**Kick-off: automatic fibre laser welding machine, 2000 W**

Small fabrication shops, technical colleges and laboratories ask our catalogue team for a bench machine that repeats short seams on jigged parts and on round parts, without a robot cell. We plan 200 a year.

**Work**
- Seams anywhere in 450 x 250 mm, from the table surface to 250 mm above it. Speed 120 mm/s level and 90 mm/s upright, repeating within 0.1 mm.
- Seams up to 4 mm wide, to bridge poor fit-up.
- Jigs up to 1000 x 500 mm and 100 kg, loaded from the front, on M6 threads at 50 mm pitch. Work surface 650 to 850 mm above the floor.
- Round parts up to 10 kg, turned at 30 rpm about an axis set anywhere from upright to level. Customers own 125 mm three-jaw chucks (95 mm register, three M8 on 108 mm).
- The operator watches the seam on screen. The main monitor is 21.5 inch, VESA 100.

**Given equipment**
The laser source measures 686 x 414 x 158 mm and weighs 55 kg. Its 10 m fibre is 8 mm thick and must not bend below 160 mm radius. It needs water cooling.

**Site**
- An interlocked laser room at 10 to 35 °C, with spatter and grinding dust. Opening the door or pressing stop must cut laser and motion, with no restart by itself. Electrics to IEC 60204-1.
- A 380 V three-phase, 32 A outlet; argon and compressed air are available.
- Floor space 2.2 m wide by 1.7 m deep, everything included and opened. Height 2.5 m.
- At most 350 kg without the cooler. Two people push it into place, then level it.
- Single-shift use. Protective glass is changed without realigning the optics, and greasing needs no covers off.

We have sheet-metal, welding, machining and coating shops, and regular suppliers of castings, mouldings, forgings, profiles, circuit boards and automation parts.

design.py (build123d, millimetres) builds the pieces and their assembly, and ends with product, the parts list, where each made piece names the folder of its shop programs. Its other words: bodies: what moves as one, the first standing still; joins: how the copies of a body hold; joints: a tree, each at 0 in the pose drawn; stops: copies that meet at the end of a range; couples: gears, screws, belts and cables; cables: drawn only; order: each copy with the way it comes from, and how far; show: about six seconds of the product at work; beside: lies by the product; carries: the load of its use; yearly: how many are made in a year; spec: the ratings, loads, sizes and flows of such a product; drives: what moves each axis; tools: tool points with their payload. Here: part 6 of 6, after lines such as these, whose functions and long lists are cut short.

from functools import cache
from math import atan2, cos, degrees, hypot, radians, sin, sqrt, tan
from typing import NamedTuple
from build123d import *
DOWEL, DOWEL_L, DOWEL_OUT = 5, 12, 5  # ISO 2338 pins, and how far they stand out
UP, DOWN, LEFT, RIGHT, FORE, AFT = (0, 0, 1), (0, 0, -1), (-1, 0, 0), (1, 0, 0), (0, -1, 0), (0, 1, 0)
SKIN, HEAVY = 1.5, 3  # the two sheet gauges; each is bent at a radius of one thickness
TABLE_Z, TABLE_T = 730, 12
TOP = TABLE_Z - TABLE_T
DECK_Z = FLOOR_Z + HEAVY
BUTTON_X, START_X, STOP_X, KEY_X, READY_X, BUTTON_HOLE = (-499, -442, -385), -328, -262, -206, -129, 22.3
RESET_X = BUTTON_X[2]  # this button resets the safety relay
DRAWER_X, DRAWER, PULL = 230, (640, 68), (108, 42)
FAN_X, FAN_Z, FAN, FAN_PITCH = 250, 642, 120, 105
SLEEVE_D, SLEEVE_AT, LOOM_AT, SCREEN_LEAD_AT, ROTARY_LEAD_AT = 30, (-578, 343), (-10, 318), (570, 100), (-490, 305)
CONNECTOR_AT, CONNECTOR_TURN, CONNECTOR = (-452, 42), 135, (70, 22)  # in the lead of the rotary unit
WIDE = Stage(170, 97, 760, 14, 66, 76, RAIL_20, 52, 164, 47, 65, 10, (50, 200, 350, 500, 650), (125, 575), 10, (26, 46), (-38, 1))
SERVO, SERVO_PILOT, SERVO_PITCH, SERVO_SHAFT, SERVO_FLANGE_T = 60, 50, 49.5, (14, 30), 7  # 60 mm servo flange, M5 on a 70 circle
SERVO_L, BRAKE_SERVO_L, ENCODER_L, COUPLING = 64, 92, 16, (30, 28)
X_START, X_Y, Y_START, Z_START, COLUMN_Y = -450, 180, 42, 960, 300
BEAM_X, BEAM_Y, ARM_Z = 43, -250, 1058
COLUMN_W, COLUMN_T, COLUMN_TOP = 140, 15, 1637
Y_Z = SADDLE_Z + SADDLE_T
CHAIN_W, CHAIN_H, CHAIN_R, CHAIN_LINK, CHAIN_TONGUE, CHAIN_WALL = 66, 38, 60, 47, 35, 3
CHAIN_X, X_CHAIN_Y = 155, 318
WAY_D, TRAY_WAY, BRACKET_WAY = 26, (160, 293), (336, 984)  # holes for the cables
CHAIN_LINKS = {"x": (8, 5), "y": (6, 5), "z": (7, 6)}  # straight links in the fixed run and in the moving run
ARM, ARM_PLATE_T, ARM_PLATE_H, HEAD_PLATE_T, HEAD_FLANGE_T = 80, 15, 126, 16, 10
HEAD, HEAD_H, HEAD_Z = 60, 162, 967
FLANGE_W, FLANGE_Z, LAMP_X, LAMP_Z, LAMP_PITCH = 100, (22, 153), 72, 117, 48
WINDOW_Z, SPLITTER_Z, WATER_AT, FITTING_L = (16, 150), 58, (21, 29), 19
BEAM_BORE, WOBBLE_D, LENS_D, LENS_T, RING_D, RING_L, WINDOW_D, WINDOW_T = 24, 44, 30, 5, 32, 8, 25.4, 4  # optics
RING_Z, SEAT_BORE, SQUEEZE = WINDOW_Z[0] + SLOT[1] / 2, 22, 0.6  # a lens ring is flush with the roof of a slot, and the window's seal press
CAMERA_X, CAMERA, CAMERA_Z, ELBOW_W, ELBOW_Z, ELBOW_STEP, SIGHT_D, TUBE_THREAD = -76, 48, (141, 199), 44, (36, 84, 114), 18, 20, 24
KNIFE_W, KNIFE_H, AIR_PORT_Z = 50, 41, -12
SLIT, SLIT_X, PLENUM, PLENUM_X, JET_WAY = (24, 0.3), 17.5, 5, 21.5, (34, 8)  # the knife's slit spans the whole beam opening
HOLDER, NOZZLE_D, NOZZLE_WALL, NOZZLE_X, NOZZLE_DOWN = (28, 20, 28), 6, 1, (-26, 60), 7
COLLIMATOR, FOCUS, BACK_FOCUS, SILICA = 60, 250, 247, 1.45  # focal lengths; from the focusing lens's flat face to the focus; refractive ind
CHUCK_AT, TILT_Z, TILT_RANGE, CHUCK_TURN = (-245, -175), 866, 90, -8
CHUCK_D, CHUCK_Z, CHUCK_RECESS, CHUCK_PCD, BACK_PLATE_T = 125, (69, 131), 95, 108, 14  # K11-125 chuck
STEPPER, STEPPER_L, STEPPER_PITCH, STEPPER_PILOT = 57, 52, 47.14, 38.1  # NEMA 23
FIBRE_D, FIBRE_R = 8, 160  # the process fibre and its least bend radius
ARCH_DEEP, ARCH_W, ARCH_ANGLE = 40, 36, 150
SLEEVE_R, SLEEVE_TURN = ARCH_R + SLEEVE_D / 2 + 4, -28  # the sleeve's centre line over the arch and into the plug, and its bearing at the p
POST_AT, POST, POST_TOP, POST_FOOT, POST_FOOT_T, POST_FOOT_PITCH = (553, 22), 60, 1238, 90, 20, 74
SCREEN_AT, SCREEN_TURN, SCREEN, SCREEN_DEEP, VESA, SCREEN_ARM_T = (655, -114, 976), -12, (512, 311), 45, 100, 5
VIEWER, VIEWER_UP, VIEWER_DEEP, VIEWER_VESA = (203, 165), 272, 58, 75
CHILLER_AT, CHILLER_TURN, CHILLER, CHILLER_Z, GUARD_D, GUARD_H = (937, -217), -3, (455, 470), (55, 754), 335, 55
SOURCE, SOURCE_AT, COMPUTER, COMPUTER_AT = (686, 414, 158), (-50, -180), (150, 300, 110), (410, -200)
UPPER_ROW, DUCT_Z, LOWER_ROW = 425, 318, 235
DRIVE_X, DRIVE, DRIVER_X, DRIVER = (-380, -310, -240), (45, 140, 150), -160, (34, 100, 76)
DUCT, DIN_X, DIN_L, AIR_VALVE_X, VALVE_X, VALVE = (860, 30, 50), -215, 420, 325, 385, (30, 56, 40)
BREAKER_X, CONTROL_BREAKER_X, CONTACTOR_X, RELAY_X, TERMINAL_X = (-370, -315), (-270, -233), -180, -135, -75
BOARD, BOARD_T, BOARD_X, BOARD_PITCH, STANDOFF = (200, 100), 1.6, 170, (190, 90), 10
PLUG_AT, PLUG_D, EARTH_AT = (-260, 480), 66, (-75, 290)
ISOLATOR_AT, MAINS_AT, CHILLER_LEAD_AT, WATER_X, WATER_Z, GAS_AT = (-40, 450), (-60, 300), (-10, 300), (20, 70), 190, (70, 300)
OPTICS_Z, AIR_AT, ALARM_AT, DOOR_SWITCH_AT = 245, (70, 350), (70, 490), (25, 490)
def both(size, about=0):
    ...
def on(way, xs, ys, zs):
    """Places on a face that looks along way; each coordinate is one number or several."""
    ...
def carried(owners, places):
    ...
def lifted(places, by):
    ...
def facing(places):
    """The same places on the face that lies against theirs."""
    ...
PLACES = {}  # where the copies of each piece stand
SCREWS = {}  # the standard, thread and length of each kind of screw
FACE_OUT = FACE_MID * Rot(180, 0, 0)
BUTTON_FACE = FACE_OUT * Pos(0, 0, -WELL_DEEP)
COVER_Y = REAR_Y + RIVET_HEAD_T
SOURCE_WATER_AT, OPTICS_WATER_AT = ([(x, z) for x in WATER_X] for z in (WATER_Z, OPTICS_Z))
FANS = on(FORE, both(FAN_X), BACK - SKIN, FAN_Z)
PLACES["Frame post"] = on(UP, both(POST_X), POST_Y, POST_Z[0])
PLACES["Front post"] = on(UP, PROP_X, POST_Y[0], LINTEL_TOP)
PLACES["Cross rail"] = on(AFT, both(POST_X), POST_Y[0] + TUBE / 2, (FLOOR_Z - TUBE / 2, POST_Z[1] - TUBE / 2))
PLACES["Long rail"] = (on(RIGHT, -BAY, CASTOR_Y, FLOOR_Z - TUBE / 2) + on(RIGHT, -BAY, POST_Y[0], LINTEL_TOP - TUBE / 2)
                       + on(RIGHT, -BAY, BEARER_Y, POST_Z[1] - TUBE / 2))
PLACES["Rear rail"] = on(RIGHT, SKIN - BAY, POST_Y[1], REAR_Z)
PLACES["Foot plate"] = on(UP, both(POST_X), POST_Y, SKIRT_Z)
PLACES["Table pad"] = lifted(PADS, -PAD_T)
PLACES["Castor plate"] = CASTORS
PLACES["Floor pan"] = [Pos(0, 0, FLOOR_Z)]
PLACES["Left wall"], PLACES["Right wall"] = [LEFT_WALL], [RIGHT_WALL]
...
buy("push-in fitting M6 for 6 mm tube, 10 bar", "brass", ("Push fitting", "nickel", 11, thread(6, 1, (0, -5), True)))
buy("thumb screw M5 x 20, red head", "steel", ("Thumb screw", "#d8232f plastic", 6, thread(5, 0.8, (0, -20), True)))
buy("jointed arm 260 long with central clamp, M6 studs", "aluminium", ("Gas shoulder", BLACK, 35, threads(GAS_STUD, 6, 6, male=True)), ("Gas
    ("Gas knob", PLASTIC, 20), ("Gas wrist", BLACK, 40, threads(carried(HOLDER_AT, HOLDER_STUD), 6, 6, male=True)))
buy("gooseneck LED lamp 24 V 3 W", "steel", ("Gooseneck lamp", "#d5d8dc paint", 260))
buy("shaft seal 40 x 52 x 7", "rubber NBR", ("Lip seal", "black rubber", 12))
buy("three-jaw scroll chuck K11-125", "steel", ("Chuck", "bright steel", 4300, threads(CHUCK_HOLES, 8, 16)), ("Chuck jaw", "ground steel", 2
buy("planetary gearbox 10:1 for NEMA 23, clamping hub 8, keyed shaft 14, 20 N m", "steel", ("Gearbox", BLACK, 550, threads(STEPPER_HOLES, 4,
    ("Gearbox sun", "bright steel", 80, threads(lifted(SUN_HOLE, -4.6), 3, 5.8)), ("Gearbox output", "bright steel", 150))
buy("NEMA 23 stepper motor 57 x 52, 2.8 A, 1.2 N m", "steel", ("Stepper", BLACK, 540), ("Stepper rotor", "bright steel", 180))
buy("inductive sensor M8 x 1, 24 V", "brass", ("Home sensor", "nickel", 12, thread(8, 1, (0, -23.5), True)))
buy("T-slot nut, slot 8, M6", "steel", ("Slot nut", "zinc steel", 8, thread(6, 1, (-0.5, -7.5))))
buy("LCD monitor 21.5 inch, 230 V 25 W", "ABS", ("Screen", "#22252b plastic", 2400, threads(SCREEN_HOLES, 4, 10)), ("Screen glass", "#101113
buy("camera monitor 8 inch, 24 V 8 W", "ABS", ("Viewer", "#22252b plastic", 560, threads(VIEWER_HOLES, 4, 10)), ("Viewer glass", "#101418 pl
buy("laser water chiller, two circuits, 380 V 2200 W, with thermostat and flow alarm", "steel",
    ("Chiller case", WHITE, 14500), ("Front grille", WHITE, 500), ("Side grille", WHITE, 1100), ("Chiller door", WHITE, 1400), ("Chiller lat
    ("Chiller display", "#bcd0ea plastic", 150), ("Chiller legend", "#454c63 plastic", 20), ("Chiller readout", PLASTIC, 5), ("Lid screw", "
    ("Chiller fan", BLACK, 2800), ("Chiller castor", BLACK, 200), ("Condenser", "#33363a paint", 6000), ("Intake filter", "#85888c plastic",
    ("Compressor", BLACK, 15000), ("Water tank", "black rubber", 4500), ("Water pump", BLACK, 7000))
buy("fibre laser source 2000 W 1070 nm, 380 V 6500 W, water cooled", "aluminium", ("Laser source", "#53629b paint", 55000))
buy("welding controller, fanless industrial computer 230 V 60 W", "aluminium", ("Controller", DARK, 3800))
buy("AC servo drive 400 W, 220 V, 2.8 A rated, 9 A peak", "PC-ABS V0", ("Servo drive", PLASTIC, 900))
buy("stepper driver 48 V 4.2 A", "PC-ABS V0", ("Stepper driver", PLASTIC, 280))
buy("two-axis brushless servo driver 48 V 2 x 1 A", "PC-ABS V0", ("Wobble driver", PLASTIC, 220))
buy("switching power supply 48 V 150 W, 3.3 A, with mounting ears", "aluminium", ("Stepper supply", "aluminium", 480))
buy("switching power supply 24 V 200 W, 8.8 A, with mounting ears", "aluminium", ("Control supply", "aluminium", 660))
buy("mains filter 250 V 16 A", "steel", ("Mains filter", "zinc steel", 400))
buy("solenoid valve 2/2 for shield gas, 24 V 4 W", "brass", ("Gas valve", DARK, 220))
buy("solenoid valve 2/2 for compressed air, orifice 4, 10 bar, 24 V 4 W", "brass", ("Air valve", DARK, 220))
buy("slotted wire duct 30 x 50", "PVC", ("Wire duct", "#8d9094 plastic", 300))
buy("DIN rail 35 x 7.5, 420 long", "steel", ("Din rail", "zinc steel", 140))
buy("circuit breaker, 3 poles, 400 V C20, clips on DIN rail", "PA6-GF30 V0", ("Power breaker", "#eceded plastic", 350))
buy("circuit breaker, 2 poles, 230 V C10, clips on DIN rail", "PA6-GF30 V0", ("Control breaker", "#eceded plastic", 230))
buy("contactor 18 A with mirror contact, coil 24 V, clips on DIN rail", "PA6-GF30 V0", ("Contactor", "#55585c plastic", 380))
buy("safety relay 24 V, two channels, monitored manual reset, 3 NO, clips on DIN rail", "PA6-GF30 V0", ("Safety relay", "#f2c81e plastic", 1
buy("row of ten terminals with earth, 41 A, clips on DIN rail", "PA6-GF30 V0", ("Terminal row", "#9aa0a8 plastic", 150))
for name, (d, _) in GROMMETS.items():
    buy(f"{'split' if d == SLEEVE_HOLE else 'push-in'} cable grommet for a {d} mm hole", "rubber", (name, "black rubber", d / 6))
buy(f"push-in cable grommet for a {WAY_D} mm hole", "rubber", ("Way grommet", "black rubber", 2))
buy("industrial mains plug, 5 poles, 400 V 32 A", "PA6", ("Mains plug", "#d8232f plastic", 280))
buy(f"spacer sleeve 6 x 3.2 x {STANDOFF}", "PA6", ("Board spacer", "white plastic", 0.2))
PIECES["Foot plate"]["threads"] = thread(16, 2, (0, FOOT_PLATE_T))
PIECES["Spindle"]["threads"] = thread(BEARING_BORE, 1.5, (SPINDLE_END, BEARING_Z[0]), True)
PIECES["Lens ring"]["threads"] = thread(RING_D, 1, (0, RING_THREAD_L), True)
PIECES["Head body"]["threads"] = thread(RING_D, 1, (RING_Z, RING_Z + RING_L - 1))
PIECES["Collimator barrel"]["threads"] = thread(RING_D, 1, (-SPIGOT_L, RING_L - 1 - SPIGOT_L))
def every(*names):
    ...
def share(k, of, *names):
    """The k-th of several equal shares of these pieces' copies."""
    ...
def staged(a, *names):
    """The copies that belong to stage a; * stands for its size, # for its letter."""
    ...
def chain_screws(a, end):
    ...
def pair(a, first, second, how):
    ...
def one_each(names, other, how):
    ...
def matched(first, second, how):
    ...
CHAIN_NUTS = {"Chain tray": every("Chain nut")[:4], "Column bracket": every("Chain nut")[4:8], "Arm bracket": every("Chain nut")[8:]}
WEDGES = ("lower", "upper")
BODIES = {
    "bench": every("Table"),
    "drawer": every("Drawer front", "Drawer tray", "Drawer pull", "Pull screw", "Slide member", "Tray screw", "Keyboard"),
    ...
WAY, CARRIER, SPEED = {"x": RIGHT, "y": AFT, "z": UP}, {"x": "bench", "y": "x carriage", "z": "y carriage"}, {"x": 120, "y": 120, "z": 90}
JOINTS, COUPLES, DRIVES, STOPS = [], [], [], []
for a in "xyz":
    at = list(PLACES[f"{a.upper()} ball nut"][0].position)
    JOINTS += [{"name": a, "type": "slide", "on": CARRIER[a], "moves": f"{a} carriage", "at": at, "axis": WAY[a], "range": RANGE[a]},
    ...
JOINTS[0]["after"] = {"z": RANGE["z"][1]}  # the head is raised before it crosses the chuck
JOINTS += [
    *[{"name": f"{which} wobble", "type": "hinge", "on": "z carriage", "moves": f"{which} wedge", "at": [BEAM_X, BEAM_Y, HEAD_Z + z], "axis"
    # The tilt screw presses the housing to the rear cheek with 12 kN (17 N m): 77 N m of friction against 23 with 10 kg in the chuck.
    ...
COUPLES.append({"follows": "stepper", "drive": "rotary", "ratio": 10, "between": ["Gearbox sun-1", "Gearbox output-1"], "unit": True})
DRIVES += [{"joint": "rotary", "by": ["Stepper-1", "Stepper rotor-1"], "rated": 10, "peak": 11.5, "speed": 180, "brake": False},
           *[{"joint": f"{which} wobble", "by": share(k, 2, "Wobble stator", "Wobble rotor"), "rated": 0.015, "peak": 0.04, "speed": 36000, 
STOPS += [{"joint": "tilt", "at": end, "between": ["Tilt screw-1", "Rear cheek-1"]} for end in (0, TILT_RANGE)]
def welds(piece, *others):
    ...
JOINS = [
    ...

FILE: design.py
    *welds("Drawer tray-1", "Drawer front-1"),
    *welds("Lower mast-1", "Mast foot-1", "Middle mast-1"), *welds("Upper mast-1", "Middle mast-1"), *welds("Arch floor-1", "Upper mast-1", *every("Arch side")),
    *[join for a in "xyz" for join in (pair(a, "Coupling", "# ball screw", "clamp"), pair(a, "Coupling", "Servo rotor", "clamp"))],
    *matched("Window seal", "Optic drawer", "press"), ["Spindle inner ring-2", "Spindle-1", "press"], ["Gearbox sun-1", "Stepper rotor-1", "clamp"],
    *one_each(GROMMETS, "Table-1", "press"), ["Way grommet-1", "Chain tray-1", "press"], ["Way grommet-2", "Column bracket-1", "press"],
    ["Trunnion cap-1", "Front cheek-1", "press"], ["Trunnion cap-2", "Rear cheek-1", "press"],
    *matched("Wobble wedge", "Wobble rotor", "glue"), ["Splitter-1", "Splitter holder-1", "glue"],
    *[[pin, holder, "press"] for a, carrier in zip("xyz", ("Table-1", "Saddle-1", "Column-1"))
      for kind, holder in (("Base dowel", carrier), ("Stage dowel", *staged(a, "* base")), ("Wing dowel", *staged(a, "* carriage"))) for pin in staged(a, kind)],
    *one_each(["Column dowel"], "Column foot-1", "press"), *one_each(["Head dowel"], "Head flange-1", "press"),
    *one_each(["Panel nut"], "Panel well-1", "press"), *one_each(["Floor nut"], "Floor pan-1", "press"), *one_each(["Unit nut", "Earth nut"], "Back plate-1", "press"),
    *[[nut, f"{sheet}-1", "press"] for sheet, nuts in CHAIN_NUTS.items() for nut in nuts],
    *[[nut, f"Rear rail-{k % 2 + 1}", "crimp"] for k, nut in enumerate(every("Rivet nut"))],
    *[[tab, sheet, "weld"] for tab, sheet in zip(every("Earth tab"), every("Door backing", "Rear cover", "Inlet panel"))],
    *one_each(["Front filter"], "Front panel-1", "glue"), *one_each(["Fan filter"], "Rear apron-1", "glue"), *matched("Rear filter", "Rear cover", "glue"),
    ["Lip seal-1", "Bearing cap-1", "press"], ["Keyboard-1", "Drawer tray-1", "rests"], ["Lead connector-1", "Table-1", "rests"],
    *one_each(("Power breaker", "Control breaker", "Contactor", "Safety relay", "Terminal row"), "Din rail-1", "snap"),
]


# ================================================================ Order of assembly; the welded groups are coated, and cables are laid, between its steps
def put(copies, way=UP, travel=60):
    return {"put": copies, "from": list(way), "travel": travel}


def first(copies):
    return {"put": copies}


def along_axis(copies, travel=60, sign=1):
    """Screws, and whatever else comes in along its own z axis; one step for each direction."""
    ways = {}
    for copy in copies:
        name, _, number = copy.rpartition("-")
        way = Plane(PLACES[name][int(number) - 1]).z_dir * sign
        ways.setdefault(tuple(round(v, 5) + 0 for v in way), []).append(copy)
    return [put(group, way, travel) for way, group in ways.items()]


def driven(copies):
    return along_axis(copies, max(SCREWS[copy.rpartition("-")[0]][2] for copy in copies) + 2)


def screwed(*names):
    return [step for name in names for step in driven(every(name))]


def looks(name, k=0, sign=1):
    """The way of the z axis of a piece's copy."""
    return tuple(round(v, 5) + 0 for v in Plane(PLACES[name][k]).z_dir * sign)


def group(name, way, travel, *steps):
    """What is built aside, and then put in as one."""
    return [{"group": name, "steps": list(steps)}, put(["@" + name], way, travel)]


def back(way):
    return tuple(-v for v in way)


def pressed(copies):
    """Dowels."""
    return along_axis(copies, DOWEL_L)


def with_nuts(name, nuts, way, travel):
    """A sheet whose clinch nuts are pressed in on the bench."""
    return group(name.lower(), way, travel, first(every(name)), *along_axis(nuts, 5))


def with_tab(sheet, k, way, travel):
    return group(sheet.lower(), way, travel, first([sheet]), *along_axis([f"Earth tab-{k}"], 5))


def build_stage(a):
    its = lambda *names: staged(a, *names)
    drive, idle, up, side = WAY[a], back(WAY[a]), FORE if a == "z" else UP, AFT if a == "x" else LEFT
    length = STAGES[a][0].length
    return [
        put(its("* rail"), up), *driven(its("* rail screw")), put(its("* block"), idle, length), *pressed(its("Stage dowel")),
        *group(f"{a} slider", up, 100,
               first(its("* carriage")), *pressed(its("Wing dowel")), *along_axis(its("Grease nipple", "Nut nipple"), 6),
               put(its("# ball screw", "# ball nut"), idle, length + 100), *driven(its("Ball nut screw")),
               *group(f"{a} support", drive, 70,
                      first(its("Screw support")), put(its("Drive buffer"), idle, 10), put(its("Fixed outer ring", "Fixed inner ring"), drive, 20),
                      put(its("Bearing retainer"), drive, 10), *driven(its("Retainer screw"))),
               put(its("Screw nut"), drive, 30), put(its("Coupling"), drive, 20)),
        *driven(its("* block screw")), *driven(its("* support screw")),
        put(its("Floating outer ring", "Floating inner ring"), idle, 20), put(its("Circlip"), idle, 10),
        *group(f"{a} idle end", idle, 40, first(its("* idle cap")), put(its("Idle buffer"), drive, 10)), put(its("* motor cap"), drive, 30), *driven(its("Cap screw")),
        put(its("Servo", "Servo rotor", "Encoder"), drive, 50), *driven(its("Servo screw")), *driven(its("Coupling screw")),
        put(its("* cover"), up, 60), *driven(its("Cover screw")),
        put(its("Fork sensor"), side, 20), *driven(its("Sensor screw")), put(its("Sensor flag"), up, 40), *driven(its("Flag screw")),
    ]


def side_frame(k):
    posts = share(k, 2, "Frame post")
    return [first(posts[:1]), put(share(k, 2, "Cross rail"), AFT), put(posts[1:], AFT)]


def side_wall(k, name, out):
    return group(name.lower(), out, 100, first(every(name)), put(share(k, 2, "Door stop"), back(out), 10))


def side_door(k, out):
    its = lambda name: share(k, 2, name)
    return [*with_tab(*its("Door backing"), k + 1, back(out), 30), put(its("Side door"), out, 30),
            put(its("Cam lock"), out, 30), put(its("Lock nut"), back(out), 25), put(its("Lock cam"), back(out), 25)]


def optic_drawer(k):
    its = lambda name: share(k, 2, name)
    return group(f"optic drawer {k + 1}", FORE, 60, first(its("Optic drawer")), put(its("Window"), UP, 15), put(its("Window seal"), UP, 15))


def wobble_motor(k):
    return group(f"{WEDGES[k]} wobble motor", UP, 70, first(share(k, 2, "Wobble stator", "Wobble rotor")), put(share(k, 2, "Wobble wedge"), UP, 25))


PANEL_OUT, SCREEN_FRONT = looks("Button panel"), tuple(Plane(SCREEN_FACE).y_dir * -1)
CHILLER_PARTS = every(*[name for name, piece in PIECES.items() if "chiller" in piece.get("bought", "")])

WELD_CABINET = [
    *side_frame(0), put(every("Long rail")[:2], RIGHT), *with_nuts("Floor pan", every("Floor nut"), UP, 100), put(every("Long rail")[2:], RIGHT),
    *group("right frame", RIGHT, 120, *side_frame(1)),
    put(every("Foot plate", "Castor plate"), DOWN), put(every("Front post")), put(every("Table pad", "Slide bracket")),
    put(["Leg cover-1", "Mirrored leg cover-1"], FORE, 100), put(["Leg cover-2", "Mirrored leg cover-2"], AFT, 100), put(every("Rear rail"), AFT, 100), put(every("Front panel"), FORE, 100),
    *side_wall(0, "Left wall", LEFT), *side_wall(1, "Right wall", RIGHT), put(every("Rear apron"), AFT),
    *group("fascia", FORE, 150, first(every("Fascia")), *with_nuts("Panel well", every("Panel nut"), back(PANEL_OUT), 30)),
]
FIT_CABINET = [
    put(every("Rivet nut"), AFT, 15), put(every("Castor"), DOWN), *screwed("Castor screw"),
    *[step for k in range(4) for step in group(f"foot {k + 1}", DOWN, 70, first(share(k, 4, "Levelling foot", "Foot pad")), put(share(k, 4, "Foot nut"), UP, 80))],
    *group("buttons", PANEL_OUT, 60, first(every("Button panel")), put(every("Push button", "Start button", "Stop button", "Key switch"), PANEL_OUT, 45), put(every("Button nut"), back(PANEL_OUT), 45)),
    *screwed("Panel screw"), put(every("Ready lamp"), PANEL_OUT, 40), put(every("Lamp nut"), back(PANEL_OUT), 35),
    put(every("Cabinet fan"), FORE, 30), *screwed("Fan screw"), put(every("Fan filter"), AFT, 30), put(every("Front filter"), FORE, 30),
    put(every("Laser source", "Controller"), AFT, 800), *screwed("Source screw", "Controller screw"),
    *group("back plate", AFT, 350, first(every("Back plate")), put(every("Unit nut", "Earth nut"), FORE, 5), put(every(*UNITS, "Wire duct", "Din rail"), AFT, 30), *screwed("Unit screw"),
           put(every("Power breaker", "Control breaker", "Contactor", "Safety relay", "Terminal row"), AFT, 20),
           put(every("Board spacer"), AFT, 10), put(every("Interface board"), AFT, 20), *screwed("Board screw")),
    *screwed("Back plate screw"), *along_axis(every("Slide runner", "Slide member"), 20), *along_axis(every("Runner screw"), 16),
    *group("drawer", FORE, 380, first(every("Drawer tray")), put(every("Drawer front"), FORE, 20), put(every("Drawer pull"), PANEL_OUT, 25),
           {"put": every("Pull screw"), "path": [[-15 * v for v in PANEL_OUT], [0, 0, 80]]}),
    *screwed("Tray screw"), put(every("Keyboard"), UP, 100), *side_door(0, LEFT), *side_door(1, RIGHT),
    *driven(every("Earth screw")[:2]), *group("table", UP, 100, first(every("Table")), *driven(every("Earth screw")[2:])),
    *screwed("Table screw"), put(every(*GROMMETS), UP, 20),
]
BUILD_AXES = [
    *pressed(staged("x", "Base dowel")), put(staged("x", "* base")), *screwed("X base screw"), *build_stage("x"),
    put(every("X chain", "X chain end"), UP, 200), *driven(chain_screws("x", 0)),
    *group("saddle", UP, 60, first(every("Saddle")), *pressed(staged("y", "Base dowel"))), *screwed("Saddle screw"),
    put(staged("y", "* base")), *screwed("Y base screw"), *build_stage("y"),
    *with_nuts("Chain tray", CHAIN_NUTS["Chain tray"], AFT, 400), *screwed("Chain tray screw"), put(["Way grommet-1"], UP, 10), *driven(chain_screws("x", 1)),
    *group("column", UP, 100, first(every("Column foot")), *pressed(every("Column dowel")), put(every("Column")), *pressed(staged("z", "Base dowel")),
           put(every("Gusset")), *screwed("Column screw", "Gusset screw")),
    *screwed("Column foot screw"), *with_nuts("Column bracket", CHAIN_NUTS["Column bracket"], RIGHT, 120),
    *screwed("Column bracket screw"), put(["Way grommet-2"], RIGHT, 10),
    put(every("Y chain", "Y chain end"), AFT, 400), *driven(chain_screws("y", 0) + chain_screws("y", 1)),
    *group("z stage", FORE, 100, first(staged("z", "* base")), *build_stage("z")), *screwed("Z base screw"),
    *group("arm", FORE, 60, first(every("Arm")), put(every("Arm plate"), AFT), *screwed("Arm root screw")), *screwed("Arm plate screw"),
    *with_nuts("Arm bracket", CHAIN_NUTS["Arm bracket"], RIGHT, 120), *screwed("Arm bracket screw"),
    put(every("Z chain", "Z chain end"), RIGHT, 120), *driven(chain_screws("z", 0) + chain_screws("z", 1)),
    put(every("Head plate"), FORE), *screwed("Arm tip screw"),
]
BUILD_HEAD = [
    *group("head", FORE, 60,
           first(every("Head body")), put(every("Focusing lens"), DOWN, 50), put(["Lens ring-1"], DOWN, 40),
           *wobble_motor(0), *wobble_motor(1), put(every("Wobble plug"), LEFT, 20), *screwed("Wobble screw"),
           *group("collimator", UP, 20, first(every("Collimator barrel")), put(every("Collimating lens"), DOWN, 20), put(["Lens ring-2"], DOWN, 15)), *screwed("Barrel screw"),
           *optic_drawer(0), *optic_drawer(1), *group("splitter", AFT, 60, first(every("Splitter holder")), *along_axis(every("Splitter"), 15)), *screwed("Drawer screw"),
           put(every("Air knife"), DOWN), *screwed("Knife screw"), *along_axis(every("Push fitting"), 10),
           *group("head flange", AFT, 60, first(every("Head flange")), *pressed(every("Head dowel"))), *screwed("Head body screw")),
    *screwed("Head flange screw"), put(every("Thumb screw"), FORE, 25), put(every("Gooseneck lamp"), FORE), *screwed("Lamp screw"),
    put(every("Gas shoulder", "Gas links", "Gas knob", "Gas wrist"), LEFT, 30),
    *group("nozzle", back(tuple(Plane(HOLDER_AT).z_dir)), 15, first(every("Nozzle holder")), put(every("Gas nozzle"), looks("Gas nozzle"), 50), *screwed("Nozzle screw")),
    *group("elbow", FORE, 60, first(every("Camera elbow")), *along_axis(every("Mirror ring"), 15), *along_axis(every("Fold mirror"), 15), *screwed("Mirror screw")),
    *screwed("Elbow screw"), put(every("Camera lens"), UP, 20), put(every("Camera"), UP, 20),
    # The source's plug comes up through the table; then the split grommet and the wrap-around sleeve close round its fibre
    put(every("Fibre socket", "Dust cap", "Fibre plug"), UP, 30),
]
BUILD_ROTARY = [
    *group("rotary", UP, 60,
           first(every("Spindle housing")), *screwed("Guard screw"),
           *group("spindle", UP, 70,  # the upper bearing is pressed on by its inner ring, on the bench
                  first(every("Spindle")), put(every("Chuck", "Chuck jaw"), UP, 20), *screwed("Chuck screw"),
                  *group("bearing cap", DOWN, 70, first(every("Bearing cap")), put(every("Lip seal"), UP, 15)),
                  put(share(1, 2, "Spindle outer ring", "Spindle inner ring"), DOWN, 60), put(every("Spindle spacer", "Outer spacer"), DOWN, 50),
                  put(share(0, 2, "Spindle outer ring", "Spindle inner ring"), DOWN, 40), put(every("Spindle nut"), DOWN, 30)),
           *screwed("Bearing cap screw"), put(every("Gearbox", "Gearbox sun", "Gearbox output"), DOWN, 40), *screwed("Gearbox screw"),
           put(every("Stepper", "Stepper rotor"), DOWN, 30), *screwed("Stepper screw"), *along_axis(every("Hub screw"), 40), put(every("Home sensor"), LEFT, 30),
           put(every("Front cheek"), FORE, 25), put(every("Rear cheek"), AFT, 25), put(every("Pedestal base"), DOWN), *screwed("Cheek screw"),
           put(every("Tilt washer"), AFT, 10), put(every("Drag spring"), AFT, 10), *screwed("Tilt screw")),
    *screwed("Pedestal screw"), *along_axis(every("Trunnion cap"), 10), put(every("Lead connector"), UP, 30),
]
FINISH = [
    *group("mast", UP, 60, first(every("Mast foot")), put(every("Lower mast")), put(every("Middle mast"), UP, 120), put(every("Upper mast"), UP, 120), put(every("Arch floor")),
           put(["Arch side-1"], looks("Arch side", sign=-1), 20), put(["Arch side-2"], looks("Arch side"), 20)),
    *screwed("Mast screw"),
    *group("post", UP, 60, first(every("Post foot")), put(every("Screen post")), *screwed("Post screw")), *screwed("Post foot screw"),
    put(every("Slot nut"), UP, 330), put(every("Screen arm"), RIGHT), *screwed("Screen arm screw"),
    *screwed("Stand screw"), put(every("Screen", "Screen glass"), SCREEN_FRONT), put(every("Viewer", "Viewer glass"), SCREEN_FRONT), *screwed("Screen screw"),
    *group("inlets", AFT, 90, first(every("Inlet panel")), put(["Earth tab-5"], FORE, 5),
           put(every("Isolator", "Gland", "Water bulkhead", "Optics bulkhead", "Gas bulkhead", "Air bulkhead", "Signal socket"), AFT, 70),
           put(every("Isolator nut", "Gland nut", "Water nut", "Gas nut", "Socket nut"), FORE, 70), put(every("Isolator body"), FORE, 50)),
    *with_tab("Rear cover-1", 3, AFT, 60), *with_tab("Rear cover-2", 4, AFT, 60), *screwed("Rear screw"), put(every("Rear filter"), AFT, 30), put(CHILLER_PARTS, RIGHT, 300), put(every("Mains plug", "Signal plug"), AFT, 100),
]


# ================================================================ Cables and hoses
CABLES = []
BLACK_LEAD, GREY_LEAD, POWER_LEAD, EARTH_LEAD, CLEAR_TUBE = "black rubber", "#8d9094 plastic", "#e2701f plastic", "#7ab82e plastic", "#dfe6ea plastic"


def stations(way):
    """Points with their bodies; a name in the way changes the body."""
    body, found = "bench", []
    for item in way:
        if isinstance(item, str):
            body = item
        else:
            found.append((body, Vector(item)))
    return found


def through(body, point, heading):
    return [body, [round(v, 1) for v in point], [round(v, 3) for v in heading.normalized()]]


def laid(d, way, radius=None):
    """Straight runs from corner to corner, each corner rounded."""
    points = stations(way)
    found = [through(*points[0], points[1][1] - points[0][1])]
    for k, ((_, a), (body, b), (_, c)) in enumerate(zip(points, points[1:], points[2:])):
        into, out = (b - a).normalized(), (c - b).normalized()
        room = min((b - a).length / (2 if k else 1), (c - b).length / (2 if k < len(points) - 3 else 1)) - 0.5
        back_off = min((radius or 3.5 * d) * tan(radians(into.get_angle(out)) / 2), room)
        found += [through(body, b - into * back_off, into), through(body, b + out * back_off, out)] if back_off > 0.5 else [through(body, b, out)]
    return found + [through(*points[-1], points[-1][1] - points[-2][1])]


def hanging(way):
    """A smooth curve through the points."""
    points = stations(way)
    ends = [points[0], *points, points[-1]]
    return [through(body, b, (c - b) / ((c - b).length or 1) + (b - a) / ((b - a).length or 1)) for (_, a), (body, b), (_, c) in zip(ends, points, ends[2:])]


def bent(body, place, angles):
    """An arc of the sleeve about the place's z, from its y toward its x."""
    return [through(body, spot(at, 0, SLEEVE_R, 0), at.x_axis.direction) for at in (place * Rot(0, 0, -a) for a in angles)]


def cable(d, finish, *way, radius=None):
    CABLES.append({"d": d, "finish": finish, "through": laid(d, way, radius)})


def spot(place, *point):
    return (place * Pos(*point)).position


def leaving(place, reach):
    """From a socket straight out along its z."""
    return [place.position, spot(place, 0, 0, reach)]


def board_socket(name, shift=0):
    x, y = BOARD_SOCKETS[name]
    return PLACES["Interface board"][0] * Pos(x + shift, y, BOARD_T)


def to_board(name, z, shift=0, reach=80):
    """Down from height z into a socket of the board."""
    end, front = leaving(board_socket(name, shift), reach)
    return [(front.X, front.Y, z), front, end]


def to_drive(a, socket, z):
    end, front = leaving(PLACES["Servo drive"]["xyz".index(a)] * Pos(*DRIVE_SOCKETS[socket], DRIVE[2] + 8), 28)
    return [(front.X, front.Y, z), front, end]


def to_controller(k, z, reach=70):
    end, front = leaving(PLACES["Controller"][0] * on(AFT, 18 * k - 54, COMPUTER[1] / 2 + 6, 65)[0], reach)
    return [(front.X, front.Y, z), front, end]


def source_port(name, reach):
    return leaving(PLACES["Laser source"][0] * on(LEFT, -SOURCE[0] / 2 - 20, *SOURCE_PORTS[name])[0], reach)


def terminal(name, k=0, slot=0, y=125):
    """From a unit's terminals through the nearest slot into the wire duct."""
    unit = PLACES[name][k].position
    x, half = (unit.X // 20 + slot) * 20 + 10, UNITS[name][0][1] / 2 if name in UNITS else DIN_HEIGHT[name] / 2
    return [(x, y, unit.Z + (half if unit.Z < DUCT_Z else -half)), (x, y, DUCT_Z)]


def wire(a, b, d=3.5, finish=BLACK_LEAD):
    cable(d, finish, *a, *reversed(b))


def board_wire(name, far, shift=0):
    """From the board over the duct's rim, and along the duct."""
    end, front = leaving(board_socket(name, shift), 60)
    wire([end, front, (front.X, front.Y, DUCT_Z), (front.X, far[-1][1], DUCT_Z)], far, finish=GREY_LEAD)


def in_chain(a, lane):
    """From the moving end of a drag chain round its bend to the fixed end."""
    fixed, moving = (-n * CHAIN_LINK for n in CHAIN_LINKS[a])
    low, high, across, cut = CHAIN_H / 2, CHAIN_H / 2 + 2 * CHAIN_R, lane if a == "x" else -lane, CHAIN_R * tan(radians(22.5))
    bend = [(cut, high), (CHAIN_R, high - CHAIN_R + cut), (CHAIN_R, low + CHAIN_R - cut), (cut, low), (fixed, low)]
    return [spot(CHAINS[a], moving, across, high), CARRIER[a], *[spot(CHAINS[a], x, across, z) for x, z in bend]]


def down_x(lane):
    """Through the X chain and the table; ends at its own height in the top box."""
    y, z = X_CHAIN_Y + lane, 630 + 1.5 * lane
    return [*in_chain("x", lane), (LOOM_AT[0] - 6, y, TABLE_Z + CHAIN_H / 2), (LOOM_AT[0] - 6, y, z)], z


def down_y(lane):
    way, z = down_x(lane)
    return [*in_chain("y", lane)[:-1], (CHAIN_X + lane, X_CHAIN_Y + lane / 2 - 8, Y_Z + HEAVY + CHAIN_H / 2), *way], z


def servo_lines(a):
    """Diameter, finish, the way out of its socket, and the end of the power, encoder and sensor cable of a stage."""
    motor, length = on_motor(a)[0], BRAKE_SERVO_L if a == "z" else SERVO_L
    sensors = PLACES["Fork sensor"][3 * "xyz".index(a):][:3]
    for one, other in zip(sensors, sensors[1:]):
        cable(3, BLACK_LEAD, CARRIER[a], spot(one, -13, 10, 5), spot(other, 13, 10, 5))
    return [(7, BLACK_LEAD, leaving(motor * on(RIGHT, SERVO / 2 + 10, 0, length - 21)[0], 50), lambda z: to_drive(a, "motor", z)),
            (6, BLACK_LEAD, leaving(motor * on(RIGHT, SERVO / 2 + 8, 0, length + ENCODER_L / 2)[0], 46), lambda z: to_drive(a, "encoder", z)),
            (4, BLACK_LEAD, leaving(sensors[2] * on(LEFT, -13, 10, 5)[0], 30), lambda z: to_board(a, z))]


for k, (d, finish, (socket, out), end) in enumerate(servo_lines("x")):
    y, z, drop = X_Y + WIDE.w / 2 + 10, TABLE_Z + 4 + 7 * k, (LOOM_AT[0] + 12, LOOM_AT[1] - 4 + 7 * k)
    cable(d, finish, socket, out, *([(out.X - 45, y, z)] if k < 2 else [(out.X, y, z)]), (drop[0] + 45, y, z), (*drop, z + 18), (*drop, 655), *end(655))
for k, (d, finish, (socket, out), end) in enumerate(servo_lines("y")):
    (way, z), hole, under = down_x(7 * k - 21), (TRAY_WAY[0], TRAY_WAY[1] - 7 + 7 * k), Y_Z - 24
    cable(d, finish, "x carriage", socket, out, (out.X, out.Y, under), (*hole, under), (*hole, Y_Z + HEAVY + CHAIN_H / 2), *way, *end(z))
for k, (d, finish, (socket, out), end) in enumerate(servo_lines("z")):
    (way, z), y, x, level = down_y(7 * k), COLUMN_Y + COLUMN_T + 8 + 8 * k, BEAM_X + 40, BRACKET_WAY[1]
    side, crest = socket.X - 26 + 5 * k, COLUMN_TOP + 13
    over = [(side, out.Y, out.Z), (side, out.Y, crest), (side + 25, y, crest), (side + 25, y, COLUMN_TOP - 60), (x + 8 - 8 * k, y, COLUMN_TOP - 300)]
    round_side = [out, (out.X, y, out.Z), (x, y, out.Z)]
    cable(d, finish, "y carriage", socket, *(over if k < 2 else round_side), (x, BRACKET_WAY[0] - 7 + 7 * k, level), (CHAIN_X + 7 * k, BRACKET_WAY[0] - 7 + 7 * k, level), *way, *end(z))

# Lamp: along the arm and through all three chains
LAMP_WAY, LAMP_CHAIN = down_y(21), in_chain("z", 21)
cable(3.5, BLACK_LEAD, "z carriage", *[spot(HEAD_AT, *p) for p in ((LAMP_X, FLANGE_BACK, LAMP_Z), (LAMP_X, 100, LAMP_Z), (ARM / 2 + 3, 160, LAMP_Z - 12))],
      (BEAM_X + ARM / 2 + 3, 120, ARM_Z - 9), (LAMP_CHAIN[0].X, LAMP_CHAIN[0].Y, ARM_Z - 10), *LAMP_CHAIN, (LAMP_CHAIN[-1].X, LAMP_CHAIN[-1].Y, BRACKET_WAY[1] - 5),
      *LAMP_WAY[0], *to_board("head", LAMP_WAY[1], -3, 90))

# A wrap-around sleeve carries fibre, video, wobble leads, water, air and gas from the table over the mast to the head
PLUG_TOP = spot(HEAD_AT, 0, 0, SOCKET_Z + 128)
OFF_TABLE = laid(SLEEVE_D, [(*SLEEVE_AT, TOP), (*SLEEVE_AT, TABLE_Z + 30)])
OVER_ARCH = bent("bench", ARCH, range(-ARCH_ANGLE // 2, ARCH_ANGLE // 2 + 1, 15))
INTO_PLUG = bent("z carriage", Pos(PLUG_TOP) * Rot(0, 0, SLEEVE_TURN) * Plane.XZ.location * Pos(-SLEEVE_R, 0), (0, 20, 40, 60, 80, 90))
SLEEVE_RISE = hanging([OFF_TABLE[-1][1], (-592, 373, 960), (-677, 409, 1242), (-714, 462, 1661), (-677, 464, 1943), OVER_ARCH[0][1]])
SLEEVE_LOOP = hanging([OVER_ARCH[-1][1], (-499, 158, 1883), (-480, 184, 1700), (-428, 138, 1513), "z carriage", (-328, 25, 1435), INTO_PLUG[0][1]])
SLEEVE = OFF_TABLE + SLEEVE_RISE[1:-1] + OVER_ARCH + SLEEVE_LOOP[1:-1] + INTO_PLUG
CABLES.append({"d": SLEEVE_D, "finish": "#1d1e21 plastic", "through": SLEEVE})


def sleeved(d, finish, inside, outside=(), radius=None):
    """A line from the cabinet through the sleeve to a point of the head, or to the plug at the sleeve's end."""
    below = laid(d, [*inside, (SLEEVE_AT[0] - 6, SLEEVE_AT[1] - 70, 420), (*SLEEVE_AT, 600), (*SLEEVE_AT, TOP - 20)], radius)
    above = hanging(["z carriage", SLEEVE[-2][1], *[spot(HEAD_AT, *p) for p in outside]]) if outside else SLEEVE[-2:]
    CABLES.append({"d": d, "finish": finish, "through": below + SLEEVE[:-2] + above})


def valve_port(name, k):
    """Its outlet (0) or its inlet (1)."""
    return leaving(PLACES[name][0] * Pos(0, both(16)[1 - k], VALVE[2] + 10), 80)


def from_valve(name, z):
    socket, out = valve_port(name, 0)
    return [socket, out, (out.X, out.Y, z), (-120, 285, z), (-480, 285, z)]

def from_bulkhead(k):
    """The optics' water, from the inlet panel."""
    x, z = OPTICS_WATER_AT[k]
    return [(x, COVER_Y + SKIN - 14, z), (x, 290 - 8 * k, z), (-480, 290 - 8 * k, z + 20)]


NOZZLE_END = [spot(HOLDER_AT, NOZZLE_X[0] - reach, 0, -NOZZLE_DOWN) for reach in (14, 0)]
VIEWER_SOCKET = [spot(VIEWER_FACE, x, 44, z) for x, z in ((-0.3 * VIEWER[0], -40), (-85, -40), (-85, -125), (-175, -150), (-175, -420))]
SCREEN_SOCKET = [[spot(SCREEN_FACE, x, 32, z) for z in (-0.33 * SCREEN[1], -170)] for x in (-110, -95)]


def down_post(k, z):
    x, y = SCREEN_LEAD_AT[0] - 6 + 6 * k, SCREEN_LEAD_AT[1]
    return [(POST_AT[0] + 44 + 6 * k, POST_AT[1] - 45, 800), (POST_AT[0] + 44 + 6 * k, y - 25, 790), (x, y, 770), (x, y, z)]


sleeved(FIBRE_D, "#f2c81e plastic", [*source_port("fibre", FIBRE_R + 5), (-578, 0, 280)], radius=FIBRE_R)
sleeved(4, BLACK_LEAD, [*VIEWER_SOCKET, *down_post(2, 620), (480, 240, 620), (-480, 240, 620), (-480, 240, 420)],
        [(-20, 0, 335), (-62, 0, 280), (CAMERA_X - 12, 0, 236), (CAMERA_X - 12, 0, CAMERA_Z[1] + 15)])
sleeved(3.5, BLACK_LEAD, [*reversed(to_board("head", 380, 3, 160)), (-480, 280, 380)], [(-20, -8, 335), (-46, -10, 275), (CAMERA_X + 12, -10, 236), (CAMERA_X + 12, -10, CAMERA_Z[1] + 16)])
for socket, plug, y in zip(carried(PLACES["Wobble driver"], WOBBLE_DRIVER_SOCKETS), PLACES["Wobble plug"], (-16, 0)):
    start, out = leaving(socket, 95)
    tail = [p - HEAD_AT.position for p in leaving(plug * PLUG_TAIL, 14)]
    sleeved(3.5, BLACK_LEAD, [start, out, (-480, out.Y, out.Z)], [(-16, y / 2 - 6, 330), (-36, y - 6, 250), (-38, y - 4, 200), *reversed(tail)])
# The chiller's warm circuit runs through the fibre's plug and the head in 9 m of 6 x 4 tube: 1.5 l/min at 2.5 bar with the fittings, 1.9 at 4
FITTING_X = HEAD / 2 + FITTING_L
sleeved(6, CLEAR_TUBE, from_bulkhead(0), [(-18, 0, 345), (-29, 0, 314), (-17, 0, SOCKET_Z + 70)])
sleeved(6, CLEAR_TUBE, from_bulkhead(1), [(-20, 14, 330), (-40, 28, 240), (-60, 30, 140), (-88, 32, 62), (-72, 23, 31), (-FITTING_X, *WATER_AT)])
CABLES.append({"d": 6, "finish": CLEAR_TUBE, "through": hanging(["z carriage", *[spot(HEAD_AT, *p) for p in (
    (17, 0, SOCKET_Z + 70), (36, 4, 302), (54, 10, 272), (46, 10, 160), (56, 10, 92), (84, 18, 52), (70, 21, 30), (FITTING_X, *WATER_AT))]])})
# Compressed air at 5 bar for the knife, about 200 l/min; argon for the nozzle, set to 15 l/min at the bottle's flow meter
sleeved(6, CLEAR_TUBE, from_valve("Air valve", 335), [(20, -6, 330), (42, -8, 200), (52, -8, 70), (82, -2, 12), (68, 0, AIR_PORT_Z + 1), (FITTING_X, 0, AIR_PORT_Z)])
sleeved(6, CLEAR_TUBE, from_valve("Gas valve", 345), [(-18, -16, 320), (-36, -34, 200), (-48, -36, 100), (-100, -32, 62), (-172, -18, 48), (-190, -8, -40), (-198, -4, -84), *NOZZLE_END])

# Rotary unit: loose loops for the tilt to its connector, then over the table
for k, (d, socket) in enumerate(((7, ROTARY * on(LEFT, -STEPPER / 2 - 7, 0, STEPPER_Z - 24)[0]), (4, ROTARY * HOME_SENSOR[0] * Pos(0, 0, 4)))):
    x, y, z = ROTARY_LEAD_AT[0] + 8 * k - 4, ROTARY_LEAD_AT[1], TABLE_Z + d / 2 + 0.5
    driver, front = leaving(PLACES["Stepper driver"][0] * Pos(0, -24, DRIVER[2] + 8), 40)
    end = to_board("rotary", 590) if k else [(front.X, front.Y, 590), front, driver]
    near, far = (leaving(PLACES["Lead connector"][0] * on((side, 0, 0), side * CONNECTOR[0] / 2, 6 * k - 2, CONNECTOR[1] / 2)[0], 25) for side in both(1))
    cable(d, BLACK_LEAD, "cradle", *leaving(socket, 50), "bench", (-420 - 10 * k, -150, z + 10), *reversed(near))
    cable(d, BLACK_LEAD, *far, (x, 150, z), (x, y - 60, z), (x, y, z + 22), (x, y, 590), *end)

# Mains: plug, isolator, terminals, breakers
GLAND_Y, TERMINALS = COVER_Y + SKIN, PLACES["Terminal row"][0] * Pos(0, 0, 48)
cable(16, BLACK_LEAD, (*PLUG_AT, PLUG_D / 2), (MAINS_AT[0], PLUG_AT[1], PLUG_D / 2), (MAINS_AT[0], PLUG_AT[1], MAINS_AT[1]), (MAINS_AT[0], 180, MAINS_AT[1]),
      (ISOLATOR_AT[0], 180, ISOLATOR_AT[1]), (ISOLATOR_AT[0], GLAND_Y - 60, ISOLATOR_AT[1]))
cable(10, BLACK_LEAD, (ISOLATOR_AT[0], GLAND_Y - 45, ISOLATOR_AT[1] - 26), (ISOLATOR_AT[0], GLAND_Y - 45, 370), (TERMINAL_X - 20, 260, LOWER_ROW), spot(TERMINALS, 20, 0, 0))
cable(4, EARTH_LEAD, *leaving(TERMINALS * Pos(-20, -15), 60), (*EARTH_AT, 215), (*EARTH_AT, DECK_Z + 5))
for k, place in enumerate(lifted(PLACES["Earth tab"], 10) + lifted(PLACES["Earth screw"][1:], 5)):  # doors, covers, inlet panel, back plate, table
    (start, out), (end, front) = leaving(TERMINALS * Pos(8 * k - 28, 19), 45 + 5 * k), leaving(place, 45)
    level = 296 if front.X < out.X else 283
    cable(3.5, EARTH_LEAD, start, out, (out.X, out.Y, level), *([(front.X, out.Y, level)] if abs(front.X - out.X) > 30 else []), front, end)
for k, (name, n) in enumerate((("Power breaker", 0), ("Power breaker", 1), ("Control breaker", 0), ("Control breaker", 1))):
    wire(terminal("Terminal row", 0, k - 1, 122 + 4 * k), terminal(name, n, 0, 122 + 4 * k), 4)
SOURCE_FEED, CHILLER_FEED = (leaving(p * Pos(0, -32, 54), 60) for p in PLACES["Power breaker"])
cable(12, BLACK_LEAD, *source_port("power", 80), (-493, SOURCE_FEED[1].Y, SOURCE_FEED[1].Z + 20), *reversed(SOURCE_FEED))
cable(12, BLACK_LEAD, *CHILLER_FEED, (-230, 262, 250), (CHILLER_LEAD_AT[0], 250, CHILLER_LEAD_AT[1]), (CHILLER_LEAD_AT[0], 450, CHILLER_LEAD_AT[1]), (200, 450, 7), (640, 450, 7),
      spot(CHILLER_PLACE, -50, CHILLER[1] + 150, 120), spot(CHILLER_PLACE, -50, CHILLER[1], 120))
wire(terminal("Control breaker", 0, 0, 146), terminal("Mains filter", 0, 0, 146))
wire(terminal("Mains filter", 0, -1, 140), terminal("Contactor", 0, -1, 140))
for k in range(3):
    wire(terminal("Contactor", 0, 0, 142 + 4 * k), terminal("Servo drive", k, 0, 142 + 4 * k))
wire(terminal("Contactor", 0, 0, 130), terminal("Stepper supply", 0, -2, 130))
wire(terminal("Stepper supply", 0, 2), terminal("Stepper driver"), finish=POWER_LEAD)
wire(terminal("Stepper supply", 0, 3, 131), terminal("Wobble driver", 0, 0, 131), finish=POWER_LEAD)
wire(terminal("Control breaker", 1, 0, 134), terminal("Control supply", 0, -4, 134))
wire(terminal("Control supply", 0, -2, 129), terminal("Safety relay", 0, 0, 129), finish=POWER_LEAD)
wire(terminal("Safety relay", 0, 0, 154), terminal("Contactor", 0, -1, 154), finish=POWER_LEAD)
wire(terminal("Safety relay", 0, 0, 158), terminal("Contactor", 0, 0, 158), finish=GREY_LEAD)  # the mirror contact, in the reset loop
wire([*reversed(to_controller(6, DUCT_Z)), (500, 20, DUCT_Z), (500, 150, DUCT_Z)], terminal("Control breaker", 1, 0, 150), 4)
wire([*SCREEN_SOCKET[0], *down_post(0, DUCT_Z), (500, 141, DUCT_Z)], terminal("Control breaker", 1, 0, 141), 4)
wire([*source_port("interlock", 60), (-473, 148, DUCT_Z)], terminal("Safety relay", 0, 0, 148), finish=GREY_LEAD)

# Controller and board
for name, far in (("supply", terminal("Control supply", 0, 2)), ("driver", terminal("Stepper driver", 0, 0, 150)), ("brake", terminal("Servo drive", 2, -1, 128)),
                  ("safety", terminal("Safety relay", 0, 0, 138)), ("source", [*source_port("enable", 70), (-483, 136, DUCT_Z)])):
    board_wire(name, far)
for name, valve, y in (("valve", "Gas valve", 122), ("air", "Air valve", 134)):
    for k, shift in enumerate(both(2.5)):  # both leads of the coil
        board_wire(name, terminal(valve, 0, 0, y + 5 * k), shift)
cable(6, GREY_LEAD, *reversed(to_controller(1, 560)), (-100, 240, 600), *to_drive("z", "bus in", 600))
for a, b in ("zy", "yx"):
    cable(5, GREY_LEAD, *reversed(to_drive(a, "bus out", 0)[1:]), *to_drive(b, "bus in", 0)[1:])
WOBBLE_BUS = leaving(PLACES["Wobble driver"][0] * WOBBLE_DRIVER_SOCKETS[2], 50)
cable(5, GREY_LEAD, *reversed(to_drive("x", "bus out", 512)), (WOBBLE_BUS[1].X, WOBBLE_BUS[1].Y, 512), *reversed(WOBBLE_BUS))
cable(8, GREY_LEAD, *reversed(to_controller(2, 560)), *to_board("controller", 560))
cable(7, GREY_LEAD, *source_port("control", 40), (-453, -180, 370), *to_controller(0, 370))
cable(6, BLACK_LEAD, *SCREEN_SOCKET[1], *down_post(1, 300), *to_controller(5, 300))
cable(3.5, BLACK_LEAD, "drawer", *[spot(PLACES["Keyboard"][0], 150, y, z) for y, z in ((68, 7), (130, 7), (195, 30), (245, 30))],
      "bench", (DRAWER_X + 150, -260, 430), (DRAWER_X + 150, -100, 430), *to_controller(3, 430))
for k, fan in enumerate(FANS):
    start = fan.position + (FAN / 2 * (1 - 2 * k), -12, -40)
    cable(3.5, BLACK_LEAD, start, start + (30 - 60 * k, 0, 0), (start.X + 30 - 60 * k, 280, start.Z), *to_board("fans", start.Z, 5 * k - 2, 100))


def to_relay(z, k):
    """Down from height z into a terminal in the safety relay's front."""
    end, front = leaving(PLACES["Safety relay"][0] * Pos(0, 12 - 12 * k, 112), 30 + 8 * k)
    return [(front.X, front.Y, z), front, end]


PANEL_LEADS = {BUTTON_X[0]: lambda z: to_board("buttons", z, -5), BUTTON_X[1]: lambda z: to_board("buttons", z), START_X: lambda z: to_board("buttons", z, 5),
               KEY_X: lambda z: to_board("key", z), READY_X: lambda z: to_board("ready", z, 0, 100), STOP_X: lambda z: to_relay(z, 0), RESET_X: lambda z: to_relay(z, 1)}
for x, end in PANEL_LEADS.items():
    way = leaving((FACE_OUT * Pos(x, 0, -30) if x == READY_X else BUTTON_FACE * Pos(x, 0, -36)) * Rot(180, 0, 0), 50)
    cable(4 if x == STOP_X else 3.5, GREY_LEAD, *way, (x, 60, way[1].Z), *end(way[1].Z))

# The chiller's alarm contact and the switch of the room's door; the door's plug comes with empty contacts, so the safety relay stays open until that switch is wired
ALARM_IN, DOOR_IN = (leaving(p, 45) for p in lifted(facing(PLACES["Signal socket"]), 14))
cable(4, GREY_LEAD, *ALARM_IN, *to_board("chiller", 400, 0, 110))
cable(4, GREY_LEAD, *DOOR_IN, (DOOR_IN[1].X, DOOR_IN[1].Y, 390), *to_relay(330, 2))
cable(5, GREY_LEAD, *leaving(PLACES["Signal plug"][0] * Pos(0, 0, 52), 38), (220, 435, 3), (640, 435, 3), *reversed(leaving(CHILLER_PLACE * on(AFT, 0, CHILLER[1], 120)[0], 120)))
cable(7, BLACK_LEAD, *[spot(CHILLER_PLACE, x, GUARD_Y - y, CHILLER_Z[1] + z) for x, y, z in ((42, 24, 56), (70, 40, 60), (158, 91, 47), (160, 93, 5), (196, 165, 5), (200, 175, 0))])  # the chiller's fan

# Cooling water in two circuits, shield gas and compressed air
for k, (x, port) in enumerate(zip(WATER_X, ("inlet", "outlet"))):
    side = -575 + 30 * k
    cable(20, CLEAR_TUBE, *source_port(port, -413 - side), (side, 250, WATER_Z - 22 * k), (x, 245, WATER_Z), (x, GLAND_Y - 24, WATER_Z))
    cable(20, CLEAR_TUBE, (x, GLAND_Y + 30, WATER_Z), (x, 540 - 30 * k, WATER_Z), (300, 540 - 30 * k, 11), (560, 540 - 30 * k, 11), *reversed(leaving(CHILLER_PLACE * SOURCE_TAILS[k], 200 - 30 * k)))
    cable(10, CLEAR_TUBE, (x, GLAND_Y + 16, OPTICS_Z), (x, 580 - 15 * k, OPTICS_Z), (300, 580 - 15 * k, 6), (560, 580 - 15 * k, 6), *reversed(leaving(CHILLER_PLACE * OPTICS_TAILS[k], 250 - 15 * k)))
for (x, z), name in ((GAS_AT, "Gas valve"), (AIR_AT, "Air valve")):
    socket, out = valve_port(name, 1)
    cable(6, CLEAR_TUBE, (x, GLAND_Y - 14, z), (x, 270, z), (out.X - 80, 270, out.Z), out, socket)


product = {
    "name": "Automatic fibre laser welding machine, 2000 W",
    "yearly": 200,

    "pieces": PIECES,
    "bodies": BODIES,
    "joins": JOINS,
    "joints": JOINTS,
    "stops": STOPS,
    "couples": COUPLES,
    "drives": DRIVES,
    "tools": [{"on": "Head body-1", "at": [BEAM_X, BEAM_Y, HEAD_Z + RING_Z + RING_L - BACK_FOCUS], "payload_kg": 8},
              {"on": "Chuck-1", "at": [*CHUCK_AT, TILT_Z + CHUCK_Z[1]], "payload_kg": 10}],
    "order": WELD_CABINET + FIT_CABINET + BUILD_AXES + BUILD_HEAD + BUILD_ROTARY + FINISH,
    "show": [
        {"move": {"z": 283}, "seconds": 1},
        {"move": {"x": CHUCK_AT[0] - BEAM_X + 20, "y": CHUCK_AT[1] - BEAM_Y, "upper wobble": 90}, "seconds": 1},
        {"move": {"z": 279}, "seconds": 0.2},
        {"move": {"rotary": 360, "lower wobble": 3600, "upper wobble": 3690}, "seconds": 1.6, "steady": True},
        {"move": {"x": 0, "y": -100, "z": 283}, "seconds": 1},
        {"move": {"z": -18}, "seconds": 1},
        {"move": {"x": 90, "y": 0, "lower wobble": 5400, "upper wobble": 5490}, "seconds": 1, "steady": True},
    ],
    "carries": [{"on": ["Table-1"], "newtons": 1000}],
    "beside": CHILLER_PARTS,
    # Supply rails
    #   380 V, three phases, 32 A: plug, gland, isolator, terminal row.
    #     Earth has a wire of its own to the welded cabinet, back plate, table, inlet panel, each cover and each door, and a core to each motor.
    #     Power breaker 1 (C20) feeds the laser source, 10 A; power breaker 2 (C20) the chiller, 4 A.
    #   230 V drives, 7 A: control breaker 1 (C10), mains filter, contactor, to the three servo drives and the stepper supply.
    #   230 V controls, 1.5 A: control breaker 2 (C10), to the control supply, the controller and the screen.
    #   48 V, 3.3 A: stepper supply to the stepper driver (1.8 A) and the wobble driver (0.5 A).
    #   24 V, 8.8 A: control supply to the safety relay and, through its 4 A fuse, to the interface board.
    # Loads and inputs
    #   X, Y, Z servos (2.8 A, 9 A peak): one servo drive each (9 A peak), 7 mm cable 4 x 0.75; encoders: 6 mm screened cable to the same drive.
    #     The cables of Y run through the X chain, those of Z through the Y and X chains. The drives hang on the controller's bus.
    #   Z brake (24 V 0.3 A): relay K1 of the board, in series with the Z drive's brake output; two more cores in the Z motor cable.
    #   Rotary stepper (2.8 A): stepper driver (4.2 A), 7 mm cable over the table; step and direction from the board's driver socket.
    #   Limit and home sensors of X, Y, Z and the rotary home sensor: opto inputs of the board, one 4 mm cable for each axis.
    #   Two wobble motors (0.25 A, 0.7 A peak) and their encoders: wobble driver (2 x 1 A) on the bus, one 3.5 mm cable each through the sleeve.
    #   Lamp: the board's head socket, through all three chains; camera: same socket, through the sleeve.
    #   Video and 24 V for the viewer: 4 mm cable from the camera through the sleeve. Fans: the board's fan socket.
    #   Push buttons 1 and 2 and the start button: opto inputs. Gas valve: relay K3. Ready lamp: relay K4. Air valve: relay K5.
    # Safety
    #   Stop button and the room door's socket, in series on two channels: safety relay. It drops the contactor (all drives, so the Z brake falls in),
    #     opens the source's interlock and breaks the enable chain. It closes again only by push button 3, through the contactor's mirror contact.
    #   Enable chain, wired in series on the board: 24 V, key switch, the chiller's flow and temperature contact, safety relay, relay K2, the source's enable.
    #     The controller reads it after each of the first three, drops K2 when one opens, and waits for a new start.
    "cables": CABLES,
    "spec": {
        "grams": 300000,
        "volts": 380, "watts": 10500,
        "flows": [{"of": "water", "bar": 4, "in": list(spot(HEAD_AT * WATER_PORTS[0], 0, 0, 4)), "out": list(spot(HEAD_AT * WATER_PORTS[1], 0, 0, 4)), "bore": 3},
                  {"of": "air", "bar": 5, "in": list(spot(HEAD_AT * AIR_PORT[0], 0, 0, 4)), "out": list(spot(HEAD_AT, SLIT_X - 2, 0, -2)), "bore": SLIT[1]},
                  {"of": "argon", "bar": 2, "in": list(spot(PLACES["Gas nozzle"][0], 0, 0, 2)), "out": list(spot(PLACES["Gas nozzle"][0], 0, 0, NOZZLE_X[1] - NOZZLE_X[0] - 2)), "bore": 3}],
        "mates": [["Table-1", "M6"], ["Screen arm-1", "VESA 100"]],
    },
}
